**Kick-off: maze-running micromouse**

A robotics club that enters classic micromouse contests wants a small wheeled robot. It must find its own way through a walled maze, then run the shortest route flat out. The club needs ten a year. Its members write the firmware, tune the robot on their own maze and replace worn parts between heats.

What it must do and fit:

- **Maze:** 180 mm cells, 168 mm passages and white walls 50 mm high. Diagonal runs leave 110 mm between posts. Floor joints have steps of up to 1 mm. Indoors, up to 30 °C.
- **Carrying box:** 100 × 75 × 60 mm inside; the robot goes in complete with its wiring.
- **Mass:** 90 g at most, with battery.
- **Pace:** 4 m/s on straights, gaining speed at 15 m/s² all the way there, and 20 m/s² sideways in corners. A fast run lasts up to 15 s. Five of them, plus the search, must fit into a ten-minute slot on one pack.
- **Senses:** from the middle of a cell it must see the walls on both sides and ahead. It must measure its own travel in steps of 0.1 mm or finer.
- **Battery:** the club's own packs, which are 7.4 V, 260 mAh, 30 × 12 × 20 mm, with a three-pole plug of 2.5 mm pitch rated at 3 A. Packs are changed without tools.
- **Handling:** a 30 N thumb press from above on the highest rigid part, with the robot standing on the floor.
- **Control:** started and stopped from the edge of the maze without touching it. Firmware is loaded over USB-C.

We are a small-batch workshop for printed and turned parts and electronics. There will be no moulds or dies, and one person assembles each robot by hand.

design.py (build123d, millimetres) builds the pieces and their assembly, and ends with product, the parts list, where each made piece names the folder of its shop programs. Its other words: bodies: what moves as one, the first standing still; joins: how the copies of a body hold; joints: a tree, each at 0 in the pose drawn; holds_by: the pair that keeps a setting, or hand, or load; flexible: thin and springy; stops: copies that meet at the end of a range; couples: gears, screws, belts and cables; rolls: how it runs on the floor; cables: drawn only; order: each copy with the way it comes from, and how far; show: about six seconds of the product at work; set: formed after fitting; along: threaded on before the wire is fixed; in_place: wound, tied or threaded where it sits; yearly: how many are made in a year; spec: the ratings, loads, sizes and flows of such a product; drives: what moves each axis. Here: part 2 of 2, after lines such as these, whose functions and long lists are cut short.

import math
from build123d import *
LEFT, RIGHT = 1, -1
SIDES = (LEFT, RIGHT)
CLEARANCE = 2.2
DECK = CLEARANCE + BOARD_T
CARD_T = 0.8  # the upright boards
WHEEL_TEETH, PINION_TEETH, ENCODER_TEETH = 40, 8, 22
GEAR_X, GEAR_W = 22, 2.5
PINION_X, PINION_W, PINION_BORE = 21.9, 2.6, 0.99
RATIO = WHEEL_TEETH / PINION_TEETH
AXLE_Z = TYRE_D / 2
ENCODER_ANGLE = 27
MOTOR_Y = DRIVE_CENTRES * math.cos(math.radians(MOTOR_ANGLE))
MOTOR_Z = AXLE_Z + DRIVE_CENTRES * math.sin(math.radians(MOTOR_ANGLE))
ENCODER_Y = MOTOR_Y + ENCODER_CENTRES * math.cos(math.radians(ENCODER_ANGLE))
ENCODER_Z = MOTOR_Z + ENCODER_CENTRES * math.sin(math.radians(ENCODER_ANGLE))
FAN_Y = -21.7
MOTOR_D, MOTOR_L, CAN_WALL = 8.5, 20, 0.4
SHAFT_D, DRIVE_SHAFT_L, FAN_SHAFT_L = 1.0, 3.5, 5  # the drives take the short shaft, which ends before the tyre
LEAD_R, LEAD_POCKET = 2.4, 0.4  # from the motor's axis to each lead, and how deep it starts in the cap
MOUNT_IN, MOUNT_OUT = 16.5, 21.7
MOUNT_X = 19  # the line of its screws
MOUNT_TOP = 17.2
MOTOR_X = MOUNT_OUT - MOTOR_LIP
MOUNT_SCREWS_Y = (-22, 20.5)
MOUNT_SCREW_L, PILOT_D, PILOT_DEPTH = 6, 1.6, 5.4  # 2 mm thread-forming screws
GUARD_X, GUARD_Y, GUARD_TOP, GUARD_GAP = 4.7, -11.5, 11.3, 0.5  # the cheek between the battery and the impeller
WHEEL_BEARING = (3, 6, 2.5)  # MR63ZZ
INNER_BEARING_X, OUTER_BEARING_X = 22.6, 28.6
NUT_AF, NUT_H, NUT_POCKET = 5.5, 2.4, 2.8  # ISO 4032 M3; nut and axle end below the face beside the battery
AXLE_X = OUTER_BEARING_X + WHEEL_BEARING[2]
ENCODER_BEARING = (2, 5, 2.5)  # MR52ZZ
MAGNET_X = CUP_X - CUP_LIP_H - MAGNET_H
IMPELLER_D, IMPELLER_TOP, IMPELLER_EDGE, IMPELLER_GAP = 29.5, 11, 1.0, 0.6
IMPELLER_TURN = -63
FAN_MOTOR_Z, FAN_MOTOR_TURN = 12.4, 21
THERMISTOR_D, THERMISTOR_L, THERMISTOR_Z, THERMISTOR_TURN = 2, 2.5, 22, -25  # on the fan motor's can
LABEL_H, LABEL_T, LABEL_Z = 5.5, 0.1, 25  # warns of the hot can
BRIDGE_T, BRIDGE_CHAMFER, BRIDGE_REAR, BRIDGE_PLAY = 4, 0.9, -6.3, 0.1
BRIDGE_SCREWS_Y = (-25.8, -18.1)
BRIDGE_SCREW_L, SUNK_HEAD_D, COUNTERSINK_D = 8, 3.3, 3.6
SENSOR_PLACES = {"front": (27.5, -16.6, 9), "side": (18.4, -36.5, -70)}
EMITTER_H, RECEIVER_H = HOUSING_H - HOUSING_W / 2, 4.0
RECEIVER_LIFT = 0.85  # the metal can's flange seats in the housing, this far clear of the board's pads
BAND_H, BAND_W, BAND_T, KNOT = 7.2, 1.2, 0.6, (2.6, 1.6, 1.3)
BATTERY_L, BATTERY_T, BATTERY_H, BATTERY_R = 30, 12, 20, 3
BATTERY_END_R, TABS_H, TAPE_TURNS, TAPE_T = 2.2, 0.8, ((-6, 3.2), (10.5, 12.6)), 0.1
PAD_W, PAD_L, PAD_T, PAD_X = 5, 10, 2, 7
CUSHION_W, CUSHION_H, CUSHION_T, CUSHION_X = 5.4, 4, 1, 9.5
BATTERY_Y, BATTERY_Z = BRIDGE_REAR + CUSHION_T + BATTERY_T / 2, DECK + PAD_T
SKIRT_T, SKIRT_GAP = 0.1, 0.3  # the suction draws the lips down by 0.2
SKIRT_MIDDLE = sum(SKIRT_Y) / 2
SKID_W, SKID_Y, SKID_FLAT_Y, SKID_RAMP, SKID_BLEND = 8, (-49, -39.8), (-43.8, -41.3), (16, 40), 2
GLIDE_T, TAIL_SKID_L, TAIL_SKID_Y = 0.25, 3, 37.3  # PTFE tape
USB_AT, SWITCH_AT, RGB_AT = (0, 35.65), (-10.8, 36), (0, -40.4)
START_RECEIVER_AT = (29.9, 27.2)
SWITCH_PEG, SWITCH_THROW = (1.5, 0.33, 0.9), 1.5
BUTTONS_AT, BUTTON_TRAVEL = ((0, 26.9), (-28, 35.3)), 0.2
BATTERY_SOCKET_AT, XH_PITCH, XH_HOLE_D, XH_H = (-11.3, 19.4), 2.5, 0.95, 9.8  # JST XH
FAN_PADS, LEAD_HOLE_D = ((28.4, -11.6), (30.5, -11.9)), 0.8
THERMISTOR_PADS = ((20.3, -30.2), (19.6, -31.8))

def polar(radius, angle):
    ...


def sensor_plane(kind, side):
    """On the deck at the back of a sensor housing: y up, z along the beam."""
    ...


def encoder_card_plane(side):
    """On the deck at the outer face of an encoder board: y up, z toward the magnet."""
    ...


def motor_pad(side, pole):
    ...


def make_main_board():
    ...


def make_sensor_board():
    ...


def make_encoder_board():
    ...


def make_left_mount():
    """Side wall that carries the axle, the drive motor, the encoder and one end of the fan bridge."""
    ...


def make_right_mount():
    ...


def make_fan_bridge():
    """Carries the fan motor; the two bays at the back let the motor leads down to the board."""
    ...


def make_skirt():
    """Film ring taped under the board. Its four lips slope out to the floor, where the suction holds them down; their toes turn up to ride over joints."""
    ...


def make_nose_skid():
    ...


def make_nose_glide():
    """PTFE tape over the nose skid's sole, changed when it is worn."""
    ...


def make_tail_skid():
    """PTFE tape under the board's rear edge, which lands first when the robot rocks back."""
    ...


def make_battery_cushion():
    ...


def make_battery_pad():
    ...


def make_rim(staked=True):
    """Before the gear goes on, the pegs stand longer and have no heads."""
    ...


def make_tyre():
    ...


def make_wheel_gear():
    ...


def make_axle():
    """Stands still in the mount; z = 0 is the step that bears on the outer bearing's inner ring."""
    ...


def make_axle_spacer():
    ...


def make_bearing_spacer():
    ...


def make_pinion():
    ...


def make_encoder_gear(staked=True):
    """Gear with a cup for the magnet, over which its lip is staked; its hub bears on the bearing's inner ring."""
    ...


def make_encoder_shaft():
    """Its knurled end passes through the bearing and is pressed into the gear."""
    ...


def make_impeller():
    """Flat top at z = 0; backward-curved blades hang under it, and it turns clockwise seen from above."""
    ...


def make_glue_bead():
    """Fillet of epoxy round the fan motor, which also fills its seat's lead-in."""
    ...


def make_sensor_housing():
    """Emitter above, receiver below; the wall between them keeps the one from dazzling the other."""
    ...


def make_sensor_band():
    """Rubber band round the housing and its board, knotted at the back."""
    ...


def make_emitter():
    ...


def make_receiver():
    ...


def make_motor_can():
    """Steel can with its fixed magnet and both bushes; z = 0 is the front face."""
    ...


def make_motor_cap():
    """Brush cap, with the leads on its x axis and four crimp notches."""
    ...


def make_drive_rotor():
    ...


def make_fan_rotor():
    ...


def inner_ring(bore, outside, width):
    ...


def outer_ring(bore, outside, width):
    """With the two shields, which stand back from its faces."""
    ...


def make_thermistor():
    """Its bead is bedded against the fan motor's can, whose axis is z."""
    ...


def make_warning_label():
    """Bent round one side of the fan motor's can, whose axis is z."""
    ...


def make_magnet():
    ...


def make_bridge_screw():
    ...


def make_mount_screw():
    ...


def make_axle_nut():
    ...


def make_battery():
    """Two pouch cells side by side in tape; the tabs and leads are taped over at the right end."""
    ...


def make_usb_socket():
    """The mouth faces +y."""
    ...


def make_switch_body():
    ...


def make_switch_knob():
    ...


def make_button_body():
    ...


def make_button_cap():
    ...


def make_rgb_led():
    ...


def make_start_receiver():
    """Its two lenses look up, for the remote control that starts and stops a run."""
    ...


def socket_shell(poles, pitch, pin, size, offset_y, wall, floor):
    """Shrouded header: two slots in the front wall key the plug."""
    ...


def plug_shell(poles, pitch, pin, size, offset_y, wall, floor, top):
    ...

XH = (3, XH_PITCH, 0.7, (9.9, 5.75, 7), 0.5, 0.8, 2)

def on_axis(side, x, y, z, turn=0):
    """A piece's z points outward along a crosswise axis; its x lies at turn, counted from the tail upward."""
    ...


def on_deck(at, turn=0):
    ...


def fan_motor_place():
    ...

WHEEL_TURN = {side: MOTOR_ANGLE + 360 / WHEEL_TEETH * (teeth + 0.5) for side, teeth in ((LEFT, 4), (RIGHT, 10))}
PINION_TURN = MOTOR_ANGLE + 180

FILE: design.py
ENCODER_TURN = ENCODER_ANGLE + 180 + 180 / ENCODER_TEETH + (ENCODER_ANGLE - PINION_TURN) * PINION_TEETH / ENCODER_TEETH
MOTOR_TURN = {LEFT: 0, RIGHT: 65}
SENSORS = [sensor_plane(kind, side).location for kind in SENSOR_PLACES for side in SIDES]

if __name__ == "__main__":
    rim, tyre, wheel_gear, axle = make_rim(), make_tyre(), make_wheel_gear(), make_axle()
    axle_spacer, bearing_spacer, axle_nut = make_axle_spacer(), make_bearing_spacer(), make_axle_nut()
    wheel_inner, wheel_outer = inner_ring(*WHEEL_BEARING), outer_ring(*WHEEL_BEARING)
    encoder_inner, encoder_outer = inner_ring(*ENCODER_BEARING), outer_ring(*ENCODER_BEARING)
    can, cap, rotor, pinion = make_motor_can(), make_motor_cap(), make_drive_rotor(), make_pinion()
    encoder_gear, encoder_shaft, magnet, encoder_board = make_encoder_gear(), make_encoder_shaft(), make_magnet(), make_encoder_board()
    housing, sensor_board, emitter, receiver, band = make_sensor_housing(), make_sensor_board(), make_emitter(), make_receiver(), make_sensor_band()
    bridge_screw, mount_screw, pad = make_bridge_screw(), make_mount_screw(), make_battery_pad()
    button_body, button_cap, cushion = make_button_body(), make_button_cap(), make_battery_cushion()
    motors = [on_axis(side, MOTOR_X, MOTOR_Y, MOTOR_Z, MOTOR_TURN[side]) for side in SIDES]
    wheel_bearings = [on_axis(side, x, 0, AXLE_Z) for side in SIDES for x in (INNER_BEARING_X, OUTER_BEARING_X)]
    encoder_bearings = [on_axis(side, MOUNT_OUT - ENCODER_BEARING[2], ENCODER_Y, ENCODER_Z) for side in SIDES]
    cushions = [(side * CUSHION_X, GUARD_TOP - CUSHION_H / 2) for side in SIDES] + [(0, MOUNT_TOP - CUSHION_H / 2)]

    assembly = Compound(children=[
        Location((0, 0, CLEARANCE)) * make_main_board(),  # Main board-1
        Location((0, 0, 0)) * make_left_mount(),  # Left mount-1
        Location((0, 0, 0)) * make_right_mount(),  # Right mount-1
        *[Location((side * MOUNT_X, y, CLEARANCE), (180, 0, 0)) * mount_screw for side in SIDES for y in MOUNT_SCREWS_Y],  # Mount screw
        *[place * can for place in motors],  # Motor can
        *[place * cap for place in motors],  # Motor cap
        *[place * rotor for place in motors],  # Motor rotor
        fan_motor_place() * can,  # Fan motor can-1
        fan_motor_place() * cap,  # Fan motor cap-1
        fan_motor_place() * make_fan_rotor(),  # Fan motor rotor-1
        *[on_axis(side, PINION_X, MOTOR_Y, MOTOR_Z, PINION_TURN) * pinion for side in SIDES],  # Pinion
        *[on_axis(side, 0, 0, AXLE_Z, WHEEL_TURN[side]) * rim for side in SIDES],  # Rim
        *[on_axis(side, 0, 0, AXLE_Z) * tyre for side in SIDES],  # Tyre
        *[on_axis(side, GEAR_X, 0, AXLE_Z, WHEEL_TURN[side]) * wheel_gear for side in SIDES],  # Wheel gear
        *[place * wheel_inner for place in wheel_bearings],  # Wheel bearing inner ring
        *[place * wheel_outer for place in wheel_bearings],  # Wheel bearing outer ring
        *[on_axis(side, INNER_BEARING_X + WHEEL_BEARING[2], 0, AXLE_Z) * bearing_spacer for side in SIDES],  # Bearing spacer
        *[on_axis(side, MOUNT_OUT, 0, AXLE_Z) * axle_spacer for side in SIDES],  # Axle spacer
        *[on_axis(side, AXLE_X, 0, AXLE_Z) * axle for side in SIDES],  # Axle
        *[on_axis(side, MOUNT_IN + NUT_POCKET - NUT_H, 0, AXLE_Z) * axle_nut for side in SIDES],  # Axle nut
        *[place * encoder_inner for place in encoder_bearings],  # Encoder bearing inner ring
        *[place * encoder_outer for place in encoder_bearings],  # Encoder bearing outer ring
        *[place * encoder_shaft for place in encoder_bearings],  # Encoder shaft
        *[on_axis(side, GEAR_X, ENCODER_Y, ENCODER_Z, ENCODER_TURN) * encoder_gear for side in SIDES],  # Encoder gear
        *[on_axis(side, MAGNET_X, ENCODER_Y, ENCODER_Z) * magnet for side in SIDES],  # Magnet
        *[encoder_card_plane(side).location * encoder_board for side in SIDES],  # Encoder board
        Location((0, 0, 0)) * make_fan_bridge(),  # Fan bridge-1
        Location((0, FAN_Y, MOUNT_TOP)) * make_glue_bead(),  # Glue bead-1
        Pos(0, FAN_Y, THERMISTOR_Z) * Rot(0, 0, THERMISTOR_TURN) * make_thermistor(),  # Thermistor-1
        Pos(0, FAN_Y, LABEL_Z) * Rot(0, 0, -90) * make_warning_label(),  # Warning label-1
        *[Location((side * MOUNT_X, y, MOUNT_TOP - 0.05), 20) * bridge_screw for side in SIDES for y in BRIDGE_SCREWS_Y],  # Bridge screw
        Location((0, FAN_Y, IMPELLER_TOP), IMPELLER_TURN) * make_impeller(),  # Impeller-1
        *[place * housing for place in SENSORS],  # Sensor housing
        *[place * Pos(0, 0, -CARD_T) * sensor_board for place in SENSORS],  # Sensor board
        *[place * Pos(0, EMITTER_H) * emitter for place in SENSORS],  # Emitter
        *[place * Pos(0, RECEIVER_H, RECEIVER_LIFT) * receiver for place in SENSORS],  # Receiver
        *[place * Pos(0, BAND_H) * band for place in SENSORS],  # Sensor band
        *[on_deck((side * PAD_X, BATTERY_Y)) * pad for side in SIDES],  # Battery pad
        *[Location((x, BRIDGE_REAR, z), (-90, 0, 0)) * cushion for x, z in cushions],  # Battery cushion
        Location((0, BATTERY_Y, BATTERY_Z)) * make_battery(),  # Battery-1
        on_deck(BATTERY_SOCKET_AT) * socket_shell(*XH),  # Battery socket-1
        on_deck(BATTERY_SOCKET_AT) * plug_shell(*XH, XH_H),  # Battery plug-1
        on_deck(USB_AT) * make_usb_socket(),  # USB socket-1
        on_deck(SWITCH_AT) * make_switch_body(),  # Power switch-1
        on_deck((SWITCH_AT[0] - SWITCH_THROW / 2, SWITCH_AT[1])) * make_switch_knob(),  # Switch knob-1
        *[on_deck(at) * button_body for at in BUTTONS_AT],  # Button
        *[on_deck(at) * button_cap for at in BUTTONS_AT],  # Button cap
        on_deck(RGB_AT) * make_rgb_led(),  # RGB LED-1
        on_deck(START_RECEIVER_AT) * make_start_receiver(),  # Start receiver-1
        Location((0, SKIRT_MIDDLE, CLEARANCE - SKIRT_T)) * make_skirt(),  # Skirt-1
        Location((0, 0, 0)) * make_nose_skid(),  # Nose skid-1
        Location((0, 0, 0)) * make_nose_glide(),  # Nose glide-1
        Location((0, TAIL_SKID_Y, CLEARANCE - GLIDE_T)) * make_tail_skid(),  # Tail skid-1
    ])

# ---- Electrics
# Battery rail: 2S LiPo, 7.4 V (8.4 V full), 9 A at 35 C; three leads to the XH plug, on which the pack is also charged, away from the board.
#   In the plus lead: a 3 A time-lag fuse, rated as the plug is, and the P-channel MOSFET that the slide switch turns on.
#   Behind them a 10 milliohm shunt and a comparator hold the pack's draw to the plug's 3 A, by pulling down both motors' current limit.
#   In the minus lead: a MOSFET that the protection chip opens when either cell is flat; the slide switch, when off, wakes that chip after a change of pack.
#   The slide switch is also the stop: it takes the supply from all three motors. The blue lead and a thermistor under the pack let the controller watch both cells.
# Motor rail, 7.4 V: left motor (red, blue) and right motor (white, black), soldered into plated holes, each from a bridge of four 12 A MOSFETs
#   with a gate driver and 0.1 microseconds of dead time. A 50 milliohm shunt and a comparator chop each at 2 A, the peak torque; rated torque takes 1 A.
#   Fan motor, soldered likewise, 1.2 A: white to the rail and black to a low-side MOSFET, so that it turns clockwise seen from its cap.
#   Winding, bridge and shunt have 1.2 ohm. With fan and logic the pack gives 2.3 A at rated torque and 4 m/s, and 2.7 A with both wheels stalled at 2 A;
#   the 3 A limit leaves each motor 1.8 A at 2 m/s and 1.45 A at 4 m/s.
# 5 V, 1 A, through diodes from a step-down converter or from USB, which charges nothing: the RGB LED and the 3.3 V regulator.
#   A TVS array at the USB socket clamps both data lines.
# 3.3 V, 0.5 A, from a low-dropout regulator: controller, gyroscope, status LEDs, the four emitters (a MOSFET each, 65 mA pulses in turn),
#   the four receivers and the fan motor's thermistor (ADC inputs), the two encoders (timer inputs) and the receiver for the remote start and stop.
#   Sensor and encoder boards have no cables: solder fillets join each to the main board.
# The motors have no brakes; the bridges short them. No lead crosses a joint.
THICK_LEAD, THIN_LEAD, FINE_LEAD = 2.0, 0.7, 0.5
LEAD_BEND = 3 * THIN_LEAD
UP, DOWN, REARWARD = (0, 0, 1), (0, 0, -1), (0, 1, 0)


def lead(d, colour, start, leaving, way, end, arriving):
    points = [Vector(p) for p in (start, *way, end)]
    headings = [leaving] + [tuple((b - a).normalized()) for a, b in zip(points, points[2:])] + [arriving]
    return {"d": d, "finish": colour, "through": [["frame", list(p), list(h)] for p, h in zip(points, headings)]}


def battery_lead(colour, pole, start, way):
    x, y = BATTERY_SOCKET_AT
    return lead(THICK_LEAD, colour, (*start, BATTERY_Z + BATTERY_H + TABS_H), UP, way, (x + pole * XH_PITCH, y, DECK + XH_H - 0.4), DOWN)


def motor_lead(colour, side, brush, pole, way):
    """Leaves the cap along the motor's axis, turns up between the two caps, and comes down through the slot in the mount's cheek."""
    dy, dz = polar(brush * LEAD_R, MOTOR_TURN[side])
    y, z = MOTOR_Y + dy, MOTOR_Z + dz
    x, pad = MOTOR_X - MOTOR_L + LEAD_POCKET, motor_pad(side, pole)
    cable = lead(THIN_LEAD, colour, (side * (x - LEAD_BEND), y, MOTOR_Z + MOTOR_D / 2 + 0.5), UP, way, (*pad, GUARD_TOP), DOWN)
    cable["through"][:0] = [["frame", [side * (x - LEAD_BEND * sine), y, z + LEAD_BEND * (1 - cosine)], [-side * cosine, 0, sine]]
                            for cosine, sine in (polar(1, angle) for angle in (0, 45, 90))]
    cable["through"].append(["frame", [*pad, DECK], list(DOWN)])
    return cable


def fan_lead(colour, brush, pad, way):
    x, y = polar(brush * LEAD_R, FAN_MOTOR_TURN)
    return lead(THIN_LEAD, colour, (x, FAN_Y + y, FAN_MOTOR_Z + MOTOR_L - LEAD_POCKET), UP, way, (*FAN_PADS[pad], DECK), DOWN)


def thermistor_lead(colour, start, pad, way):
    """Runs over the bridge's front corner, and comes down outside the impeller's circle."""
    return lead(FINE_LEAD, colour, (*start, THERMISTOR_Z), DOWN, way, (*THERMISTOR_PADS[pad], DECK), DOWN)


CABLES = [
    battery_lead("black rubber", -1, (-13.1, -2.4), [(-13, -2.5, 35.2), (-12.9, -1, 41.5), (-12.6, 3, 45), (-11.8, 8, 43.5), (-12.2, 14, 36.5), (-12.9, 18, 26.5)]),
    battery_lead("#1450d8 rubber", 0, (-11.8, 0.3), [(-12, 0, 34.7), (-11.6, 0.7, 41.5), (-11, 3.5, 46), (-10.6, 8, 45), (-10.4, 14, 37.5), (-10.7, 18, 28)]),
    battery_lead("#e0201c rubber", 1, (-11.9, 3.2), [(-12.7, 3.2, 33.3), (-12.1, 4, 40), (-10.4, 7, 43.5), (-8.5, 11, 43.5), (-7.9, 15.5, 37), (-8.3, 18.5, 28)]),
    motor_lead("#e0201c plastic", LEFT, 1, 1, [(1.7, 12.6, 19), (4.9, 11.5, 28.5), (8.7, 10, 40), (9.7, 8.5, 47.5), (8.6, 7, 52), (4.9, 6.5, 52.5), (3, 3.5, 49.5), (1.3, 0, 47),
                                               (-2.5, -3, 42.5), (-4.1, -5, 36.5), (-2.1, -7.3, 28.5), (3.1, -8.6, 24), (9.8, -9, 23.5), (12.7, -9.2, 19.5), (12.5, -8.6, 14.5)]),
    motor_lead("#1478d8 plastic", LEFT, -1, -1, [(3.2, 10.4, 20), (4.8, 12.4, 29), (7.7, 11, 40.5), (8.9, 9, 49.5), (7.2, 7.6, 52.5), (4.8, 5.4, 51), (2, 2.4, 47), (-1.5, -1, 44),
                                                 (-3.3, -3.6, 38), (-2.4, -6, 31.5), (0.9, -7.6, 25), (5.5, -7.8, 23), (9.9, -8.4, 19.5), (10.8, -8.4, 15)]),
    motor_lead("white plastic", RIGHT, -1, -1, [(2.6, 10.8, 21), (6.3, 11.2, 31.5), (8, 10.2, 43), (8.4, 8, 49.5), (6.5, 5.8, 53), (3.7, 3, 51.5), (1.1, 0.6, 48.5), (-1.8, -3.6, 41),
                                                (-6.3, -7, 34), (-10.3, -9, 26), (-12.4, -9.8, 18.5), (-12.5, -8.8, 14.5)]),
    motor_lead("black plastic", RIGHT, 1, 1, [(2.6, 12, 19.5), (6.2, 12.4, 31.5), (6.9, 11.2, 42), (7.2, 8.8, 49), (5.6, 6.8, 52), (2.6, 4.4, 49.5), (0.2, 1.2, 45), (-3.1, -3.4, 38),
                                              (-5.5, -7, 32.5), (-8.1, -8.6, 23.5), (-10.2, -8.5, 15.5)]),
    fan_lead("white plastic", 1, 0, [(3.6, -18.8, 34.2), (3.7, -16.3, 31), (3, -16.2, 26.3), (4.2, -16, 21), (7.7, -17.2, 19.3), (11.2, -15.8, 18.6), (13.7, -12.2, 18.4), (15.4, -7.9, 20),
                                     (15.6, -3.2, 21.4), (15.7, 3, 21.4), (15.8, 5.2, 19), (15.8, 2.5, 16.8), (15.7, -3.5, 17.4), (16.4, -8.2, 18), (21.4, -11.4, 17.9), (23.6, -13.4, 14.5), (25, -13.3, 8.5), (27.8, -12, 6)]),
    fan_lead("black plastic", -1, 1, [(-1.6, -20.6, 34.3), (-0.2, -17.6, 33.6), (0.6, -16, 28), (1.8, -15.2, 22), (5.8, -16.7, 20.3), (9.8, -15.6, 19.5), (13.5, -11.5, 19.3), (15.7, -5.8, 19.4),
                                      (15.8, 0.5, 20), (15.8, 3, 18), (15.8, 0.5, 15.8), (15.9, -3.5, 16.6), (17.2, -7.4, 18), (22, -10.4, 17.9), (24.3, -12.8, 14.5), (26, -13.2, 9.5), (29.8, -12.5, 6.2)]),
    thermistor_lead("white plastic", (4.66, -23.43), 0, [(5.81, -23.91, 19.2), (9.32, -25.38, 18.2), (13.89, -27.4, 18), (17.81, -29.18, 17.3), (19.91, -30.1, 14)]),
    thermistor_lead("black plastic", (4.32, -24.16), 1, [(5.43, -24.73, 19.2), (8.81, -26.47, 18.2), (13.3, -28.67, 18), (17.17, -30.54, 17.3), (19.24, -31.55, 14)]),
]

# ---- Product
MOTOR, FAN_MOTOR = (f"coreless motor 8520, 8.5 x 20 mm, 7.4 V 8 W, shaft 1 x {length}" for length in (DRIVE_SHAFT_L, FAN_SHAFT_L))
MOTOR_RATED, MOTOR_PEAK, MOTOR_RPM, FAN_RPM, MESH_EFFICIENCY = 0.0015, 0.003, 40000, 35000, 0.9  # N m; the peak is at 2 A
DOWNFORCE, THUMB = 2.5, 30  # N
WHEEL_BEARING_NAME, ENCODER_BEARING_NAME = "ball bearing MR63ZZ 3x6x2.5", "ball bearing MR52ZZ 2x5x2.5"
SWITCH_NAME, BUTTON_NAME = "slide switch PCM12 SPDT 6 V 0.3 A", "tactile push button KMR2 32 V 50 mA"
BLACK_PRINT, PURPLE_PRINT = "#17191b plastic", "#7a35ea plastic"
NAMES = {1: "left", 2: "right"}
OUTWARD = {1: [LEFT, 0, 0], 2: [RIGHT, 0, 0]}
INWARD = {1: OUTWARD[2], 2: OUTWARD[1]}
MOUNTS = {1: "Left mount-1", 2: "Right mount-1"}


def motor_copies(n):
    return [f"Motor can-{n}", f"Motor cap-{n}", f"Motor rotor-{n}"]


def put(copies, way=None, travel=20):
    return {"put": copies, "from": list(way), "travel": travel} if way else {"put": copies}


def wheel_bearing(n):
    return [f"Wheel bearing inner ring-{n}", f"Wheel bearing outer ring-{n}"]


def drive_steps(n):
    """One side's wheel, motor and encoder, built on its mount, and screwed down beside the encoder's board."""
    out, back, name = OUTWARD[n], INWARD[n], NAMES[n]
    return [
        {"group": f"{name} wheel", "steps": [
            put([f"Rim-{n}"]), put(wheel_bearing(2 * n - 1), back), put([f"Bearing spacer-{n}"], out), put(wheel_bearing(2 * n), out),
            put([f"Wheel gear-{n}"], back), put([f"Tyre-{n}"], out), put([f"Axle-{n}"], out), put([f"Axle spacer-{n}"], back)]},
        {"group": f"{name} motor", "steps": [put(motor_copies(n)), put([f"Pinion-{n}"], out)]},
        {"group": f"{name} drive", "steps": [
            put([MOUNTS[n]]), put([f"Encoder bearing inner ring-{n}", f"Encoder bearing outer ring-{n}"], out), put([f"Encoder shaft-{n}"], back),
            put([f"Encoder gear-{n}"], out), put([f"Magnet-{n}"], out), put([f"@{name} motor"], back, 30),
            put([f"Axle nut-{n}"], back), put([f"@{name} wheel"], out), put([f"Battery cushion-{n}"], REARWARD)]},
        put([f"@{name} drive"], UP, 30), put([f"Mount screw-{2 * n - 1}", f"Mount screw-{2 * n}"], DOWN)]


def sensor_steps(n):
    """The optics drop into the housing from behind, as far as their flanges; the board goes over their leads."""
    behind = tuple(-Plane(SENSORS[n - 1]).z_dir)
    return [
        {"group": f"sensor {n}", "steps": [put([f"Sensor housing-{n}"]), put([f"Emitter-{n}", f"Receiver-{n}"], behind), put([f"Sensor board-{n}"], behind),
                                           {"put": [f"Sensor band-{n}"], "in_place": "tied"}]},
        put([f"@sensor {n}"], UP)]


def hinge(name, at, axis):
    return {"name": name, "type": "hinge", "on": "frame", "moves": name, "at": list(at), "axis": list(axis)}


product = {
    "name": "Micromouse with suction fan",
    "yearly": 10,
    "pieces": {
        # The boards' colour is their solder mask's
        "Main board": {"folder": "main_board", "material": "FR4", "finish": "#1b2422 plastic"},
        "Encoder board": {"folder": "encoder_board", "material": "FR4", "finish": "#24332a plastic"},
        "Sensor board": {"folder": "sensor_board", "material": "FR4", "finish": "#46564a plastic"},
        "Left mount": {"folder": "left_mount", "material": "PETG", "finish": BLACK_PRINT},
        "Right mount": {"folder": "right_mount", "material": "PETG", "finish": BLACK_PRINT},
        "Fan bridge": {"folder": "fan_bridge", "material": "ASA", "finish": BLACK_PRINT},
        "Sensor housing": {"folder": "sensor_housing", "material": "PETG", "finish": BLACK_PRINT},
        "Rim": {"folder": "rim", "material": "PETG", "finish": PURPLE_PRINT, "set": True},
        "Impeller": {"folder": "impeller", "material": "ASA", "finish": PURPLE_PRINT},
        "Wheel gear": {"folder": "wheel_gear", "material": "acetal (POM)", "finish": "#e4e6ea plastic"},
        "Encoder gear": {"folder": "encoder_gear", "material": "acetal (POM)", "finish": "#7fb0dc plastic", "set": True},
        "Pinion": {"folder": "pinion", "material": "brass C360", "finish": "brass"},
        "Axle": {"folder": "axle", "material": "stainless steel 303", "finish": "stainless steel"},
        "Axle spacer": {"folder": "axle_spacer", "material": "brass C360", "finish": "brass"},
        "Bearing spacer": {"folder": "bearing_spacer", "material": "brass C360", "finish": "brass"},
        "Encoder shaft": {"folder": "encoder_shaft", "material": "stainless steel 303", "finish": "stainless steel"},
        "Nose skid": {"folder": "nose_skid", "material": "PETG", "finish": BLACK_PRINT},
        "Skirt": {"folder": "skirt", "material": "PET", "finish": "black plastic", "flexible": True},
        "Battery pad": {"folder": "battery_pad", "material": "foam", "finish": "black rubber"},
        "Battery cushion": {"folder": "battery_cushion", "material": "foam", "finish": "black rubber"},
        "Nose glide": {"bought": f"self-adhesive PTFE glide tape {SKID_W} x {GLIDE_T}, 10 long", "finish": "white plastic", "material": "PTFE", "grams": 0.04},
        "Tail skid": {"bought": f"self-adhesive PTFE glide tape {SKID_W} x {GLIDE_T}, {TAIL_SKID_L} long", "finish": "white plastic", "material": "PTFE", "grams": 0.01},
        "Glue bead": {"bought": "two-part epoxy resin adhesive", "finish": "#101214 plastic", "material": "epoxy resin", "grams": 0.01},
        "Thermistor": {"bought": f"NTC thermistor 10 kilohm, epoxy bead {THERMISTOR_D} x {THERMISTOR_L}, insulated leads", "finish": "#101214 plastic", "material": "epoxy", "grams": 0.05},
        "Warning label": {"bought": f"self-adhesive polyester label with hot-surface sign, 10 x {LABEL_H}, for 120 C", "finish": "#f5c400 plastic", "material": "PET", "grams": 0.01},
        "Motor can": {"bought": MOTOR, "finish": "chrome", "material": "steel", "grams": 4.1},
        "Motor cap": {"bought": MOTOR, "finish": "#e6e6cf plastic", "material": "PA6", "grams": 0.2},
        "Motor rotor": {"bought": MOTOR, "finish": "copper", "material": "steel", "grams": 0.8},
        "Fan motor can": {"bought": FAN_MOTOR, "finish": "chrome", "material": "steel", "grams": 4.1},
        "Fan motor cap": {"bought": FAN_MOTOR, "finish": "#e6e6cf plastic", "material": "PA6", "grams": 0.2},
        "Fan motor rotor": {"bought": FAN_MOTOR, "finish": "copper", "material": "steel", "grams": 0.8},
        "Tyre": {"bought": "model car slick tyre 24.5 x 8.5", "finish": "black rubber", "material": "rubber", "grams": 1.2},
        "Wheel bearing inner ring": {"bought": WHEEL_BEARING_NAME, "finish": "steel", "material": "steel", "grams": 0.08},
        "Wheel bearing outer ring": {"bought": WHEEL_BEARING_NAME, "finish": "steel", "material": "steel", "grams": 0.2},
        "Encoder bearing inner ring": {"bought": ENCODER_BEARING_NAME, "finish": "steel", "material": "steel", "grams": 0.05},
        "Encoder bearing outer ring": {"bought": ENCODER_BEARING_NAME, "finish": "steel", "material": "steel", "grams": 0.15},
        "Magnet": {"bought": "neodymium magnet 6 x 2.5, magnetised across its diameter", "finish": "nickel", "material": "steel", "grams": 0.53},
        "Axle nut": {"bought": "ISO4032 M3"},
        "Mount screw": {"bought": f"thread-forming wafer-head screw for plastics 2x{MOUNT_SCREW_L}, cross recess", "finish": "zinc steel", "material": "steel", "grams": 0.2,
                        "threads": [{"male": True, "d": 2, "pitch": -0.4, "from": [0, 0, 0], "to": [0, 0, -MOUNT_SCREW_L]}]},
        "Bridge screw": {"bought": f"thread-forming countersunk screw for plastics 2x{BRIDGE_SCREW_L}, cross recess", "finish": "#5c6466 steel", "material": "steel", "grams": 0.2,
                         "threads": [{"male": True, "d": 2, "pitch": -0.4, "from": [0, 0, -0.8], "to": [0, 0, -BRIDGE_SCREW_L]}]},
        "Emitter": {"bought": "infrared LED SFH 4550, 5 mm, 850 nm 1.5 V 100 mA", "finish": "clear", "material": "epoxy", "grams": 0.25},
        "Receiver": {"bought": "phototransistor ST-1KL3A, TO-18", "finish": "#202428 plastic", "material": "steel", "grams": 0.3},
        "Sensor band": {"bought": "rubber band 1.2 x 0.6, 8 mm", "finish": "black rubber", "material": "rubber", "grams": 0.03},
        "Battery": {"bought": "LiPo battery pack 2S 7.4 V 260 mAh 35C", "finish": "#e89a08 plastic", "material": "lithium polymer", "grams": 15},
        "Battery socket": {"bought": "JST XH header B3B-XH-A", "finish": "white plastic", "material": "PA6", "grams": 0.3},
        "Battery plug": {"bought": "JST XH plug XHP-3", "finish": "white plastic", "material": "PA6", "grams": 0.3},
        "USB socket": {"bought": "USB-C socket TYPE-C-31-M-12", "finish": "stainless steel", "material": "steel", "grams": 0.6},
        "Power switch": {"bought": SWITCH_NAME, "finish": "#cfc49c steel", "material": "steel", "grams": 0.08},
        "Switch knob": {"bought": SWITCH_NAME, "finish": "#4a5230 plastic", "material": "PA6", "grams": 0.01},
        "Button": {"bought": BUTTON_NAME, "finish": "stainless steel", "material": "steel", "grams": 0.05},
        "Button cap": {"bought": BUTTON_NAME, "finish": "black plastic", "material": "PA6", "grams": 0.01},
        "RGB LED": {"bought": "addressable RGB LED, 4040 case, 5 V 60 mA", "finish": "white plastic", "material": "PA6", "grams": 0.06},
        "Start receiver": {"bought": "infrared remote receiver TSSP77038, 38 kHz 3.3 V 1 mA", "finish": "#15101a plastic", "material": "epoxy", "grams": 0.06},
    },
    "bodies": {
        "frame": ["Main board-1"],
        **{f"{name} wheel": [f"Rim-{n}", f"Tyre-{n}", f"Wheel gear-{n}", f"Wheel bearing outer ring-{2 * n - 1}", f"Wheel bearing outer ring-{2 * n}"] for n, name in NAMES.items()},
        **{f"{name} rotor": [f"Motor rotor-{n}", f"Pinion-{n}"] for n, name in NAMES.items()},
        **{f"{name} encoder": [f"Encoder shaft-{n}", f"Encoder gear-{n}", f"Magnet-{n}", f"Encoder bearing inner ring-{n}"] for n, name in NAMES.items()},
        "fan": ["Fan motor rotor-1", "Impeller-1"],
        "power switch": ["Switch knob-1"],
    },

    "joins": [
        *[join for n in NAMES for join in (
            [f"Motor can-{n}", MOUNTS[n], "glue"],  # a drop of cyanoacrylate at each edge of the slit; the motor is pushed out when its brushes are worn
            [f"Encoder bearing outer ring-{n}", MOUNTS[n], "glue"],
            [f"Pinion-{n}", f"Motor rotor-{n}", "press"],  # with retaining compound as well
            [f"Wheel gear-{n}", f"Rim-{n}", "press"], [f"Rim-{n}", f"Wheel gear-{n}", "stake"],
            [f"Tyre-{n}", f"Rim-{n}", "glue"],  # stretched on over double-sided tape, and peeled off when worn
            [f"Wheel bearing outer ring-{2 * n - 1}", f"Rim-{n}", "press"], [f"Wheel bearing outer ring-{2 * n}", f"Rim-{n}", "glue"],
            [f"Axle nut-{n}", f"Axle-{n}", "glue"],  # low-strength threadlocker, which the hex key undoes
            [f"Encoder gear-{n}", f"Encoder shaft-{n}", "press"],
            [f"Magnet-{n}", f"Encoder gear-{n}", "press"], [f"Encoder gear-{n}", f"Magnet-{n}", "stake"],
            [f"Encoder board-{n}", "Main board-1", "solder"], [f"Button-{n}", "Main board-1", "solder"],
            [f"Battery pad-{n}", "Main board-1", "glue"], [f"Battery cushion-{n}", MOUNTS[n], "glue"],
            ["Battery-1", f"Battery pad-{n}", "glue"])],  # removable tape, from which the pack peels upward
        *[join for n in range(1, len(SENSORS) + 1) for join in (
            [f"Sensor board-{n}", "Main board-1", "solder"], [f"Emitter-{n}", f"Sensor board-{n}", "solder"], [f"Receiver-{n}", f"Sensor board-{n}", "solder"],
            [f"Sensor housing-{n}", f"Sensor board-{n}", "glue"], [f"Sensor housing-{n}", "Main board-1", "glue"],
            [f"Sensor band-{n}", f"Sensor housing-{n}", "tie"])],
        *[[copy, "Fan bridge-1", "glue"] for copy in ("Fan motor can-1", "Glue bead-1", "Battery cushion-3")],
        *[[copy, "Fan motor can-1", "glue"] for copy in ("Thermistor-1", "Warning label-1")],
        ["Impeller-1", "Fan motor rotor-1", "press"],  # pressed home, until the shaft bottoms in its bore
        ["Nose glide-1", "Nose skid-1", "glue"],  # by the tape's own adhesive
        ["Battery plug-1", "Battery socket-1", "press"],  # a friction lock too
        *[[copy, "Main board-1", "glue"] for copy in ("Skirt-1", "Nose skid-1", "Tail skid-1")],
        *[[copy, "Main board-1", "solder"] for copy in ("Battery socket-1", "USB socket-1", "Power switch-1", "RGB LED-1", "Start receiver-1")],
    ],
    "joints": [
        *[hinge(f"{NAMES[n]} {part}", (OUTWARD[n][0] * GEAR_X, y, z), (1, 0, 0)) for n in NAMES
          for part, y, z in (("wheel", 0, AXLE_Z), ("rotor", MOTOR_Y, MOTOR_Z), ("encoder", ENCODER_Y, ENCODER_Z))],
        hinge("fan", (0, FAN_Y, IMPELLER_TOP), DOWN),
        {"name": "power switch", "type": "slide", "on": "frame", "moves": "power switch", "at": [*SWITCH_AT, DECK + 0.7], "axis": [1, 0, 0],
         "range": [0, SWITCH_THROW], "holds_by": ["Switch knob-1", "Power switch-1"]},
    ],
    "stops": [{"joint": "power switch", "at": at, "between": ["Switch knob-1", "Power switch-1"]} for at in (0, SWITCH_THROW)],
    "couples": [couple for n, name in NAMES.items() for couple in (
        {"follows": f"{name} rotor", "drive": f"{name} wheel", "ratio": -RATIO, "between": [f"Pinion-{n}", f"Wheel gear-{n}"]},
        {"follows": f"{name} encoder", "drive": f"{name} rotor", "ratio": -PINION_TEETH / ENCODER_TEETH, "between": [f"Encoder gear-{n}", f"Pinion-{n}"]})],
    "drives": [
        *[{"joint": f"{name} wheel", "by": [f"Motor can-{n}", f"Motor rotor-{n}"], "rated": MOTOR_RATED * RATIO * MESH_EFFICIENCY,
           "peak": MOTOR_PEAK * RATIO * MESH_EFFICIENCY, "speed": MOTOR_RPM * 6 / RATIO, "brake": False} for n, name in NAMES.items()],
        {"joint": "fan", "by": ["Fan motor can-1", "Fan motor rotor-1"], "rated": MOTOR_RATED, "peak": MOTOR_PEAK, "speed": FAN_RPM * 6, "brake": False},
    ],
    "rolls": {"along": [0, -1, 0], "wheels": [[f"{name} wheel", f"Tyre-{n}"] for n, name in NAMES.items()]},
    "cables": CABLES,
    "order": [
        put(["Main board-1"]),
        put(["USB socket-1", "Battery socket-1", "RGB LED-1", "Start receiver-1"], UP),
        put(["Power switch-1", "Switch knob-1"], UP), *[put([f"Button-{n}", f"Button cap-{n}"], UP) for n in NAMES],
        put(["Encoder board-1", "Encoder board-2"], UP),  # held against a square and soldered on both faces, while the deck round them is bare
        *[step for n in NAMES for step in drive_steps(n)],
        *[step for n in range(1, len(SENSORS) + 1) for step in sensor_steps(n)],
        {"group": "fan unit", "steps": [put(["Fan bridge-1"]), put(["Fan motor can-1", "Fan motor cap-1", "Fan motor rotor-1"], UP),
                                        {"put": ["Glue bead-1"], "in_place": "poured"}, put(["Impeller-1"], DOWN), put(["Battery cushion-3"], REARWARD),
                                        put(["Thermistor-1"], (*polar(1, THERMISTOR_TURN), 0)), put(["Warning label-1"], (0, -1, 0))]},
        put(["@fan unit"], UP, 30), put([f"Bridge screw-{n}" for n in range(1, 5)], UP),
        # The motors' leads are soldered from below before the skirt goes on; their long loop bends aside for the battery
        put(["Skirt-1", "Nose skid-1", "Tail skid-1"], DOWN), put(["Nose glide-1"], DOWN),
        put(["Battery pad-1", "Battery pad-2"], UP), put(["Battery-1"], UP, 30), put(["Battery plug-1"], UP),
    ],
    "show": [
        {"move": {"power switch": SWITCH_THROW}, "seconds": 0.5},
        {"move": {"fan": 1080}, "seconds": 1},
        {"move": {"roll": 180, "fan": 3240}, "seconds": 2},
        {"move": {"roll": 0, "fan": 5400}, "seconds": 2},
    ],
    "spec": {"grams": 76, "volts": 7.4, "loads": [{"on": "Main board-1", "newtons": DOWNFORCE, "way": list(DOWN), "at": [0, SKIRT_MIDDLE, DECK]},
                                                  {"on": "Fan motor can-1", "newtons": THUMB, "way": list(DOWN)}]},
}
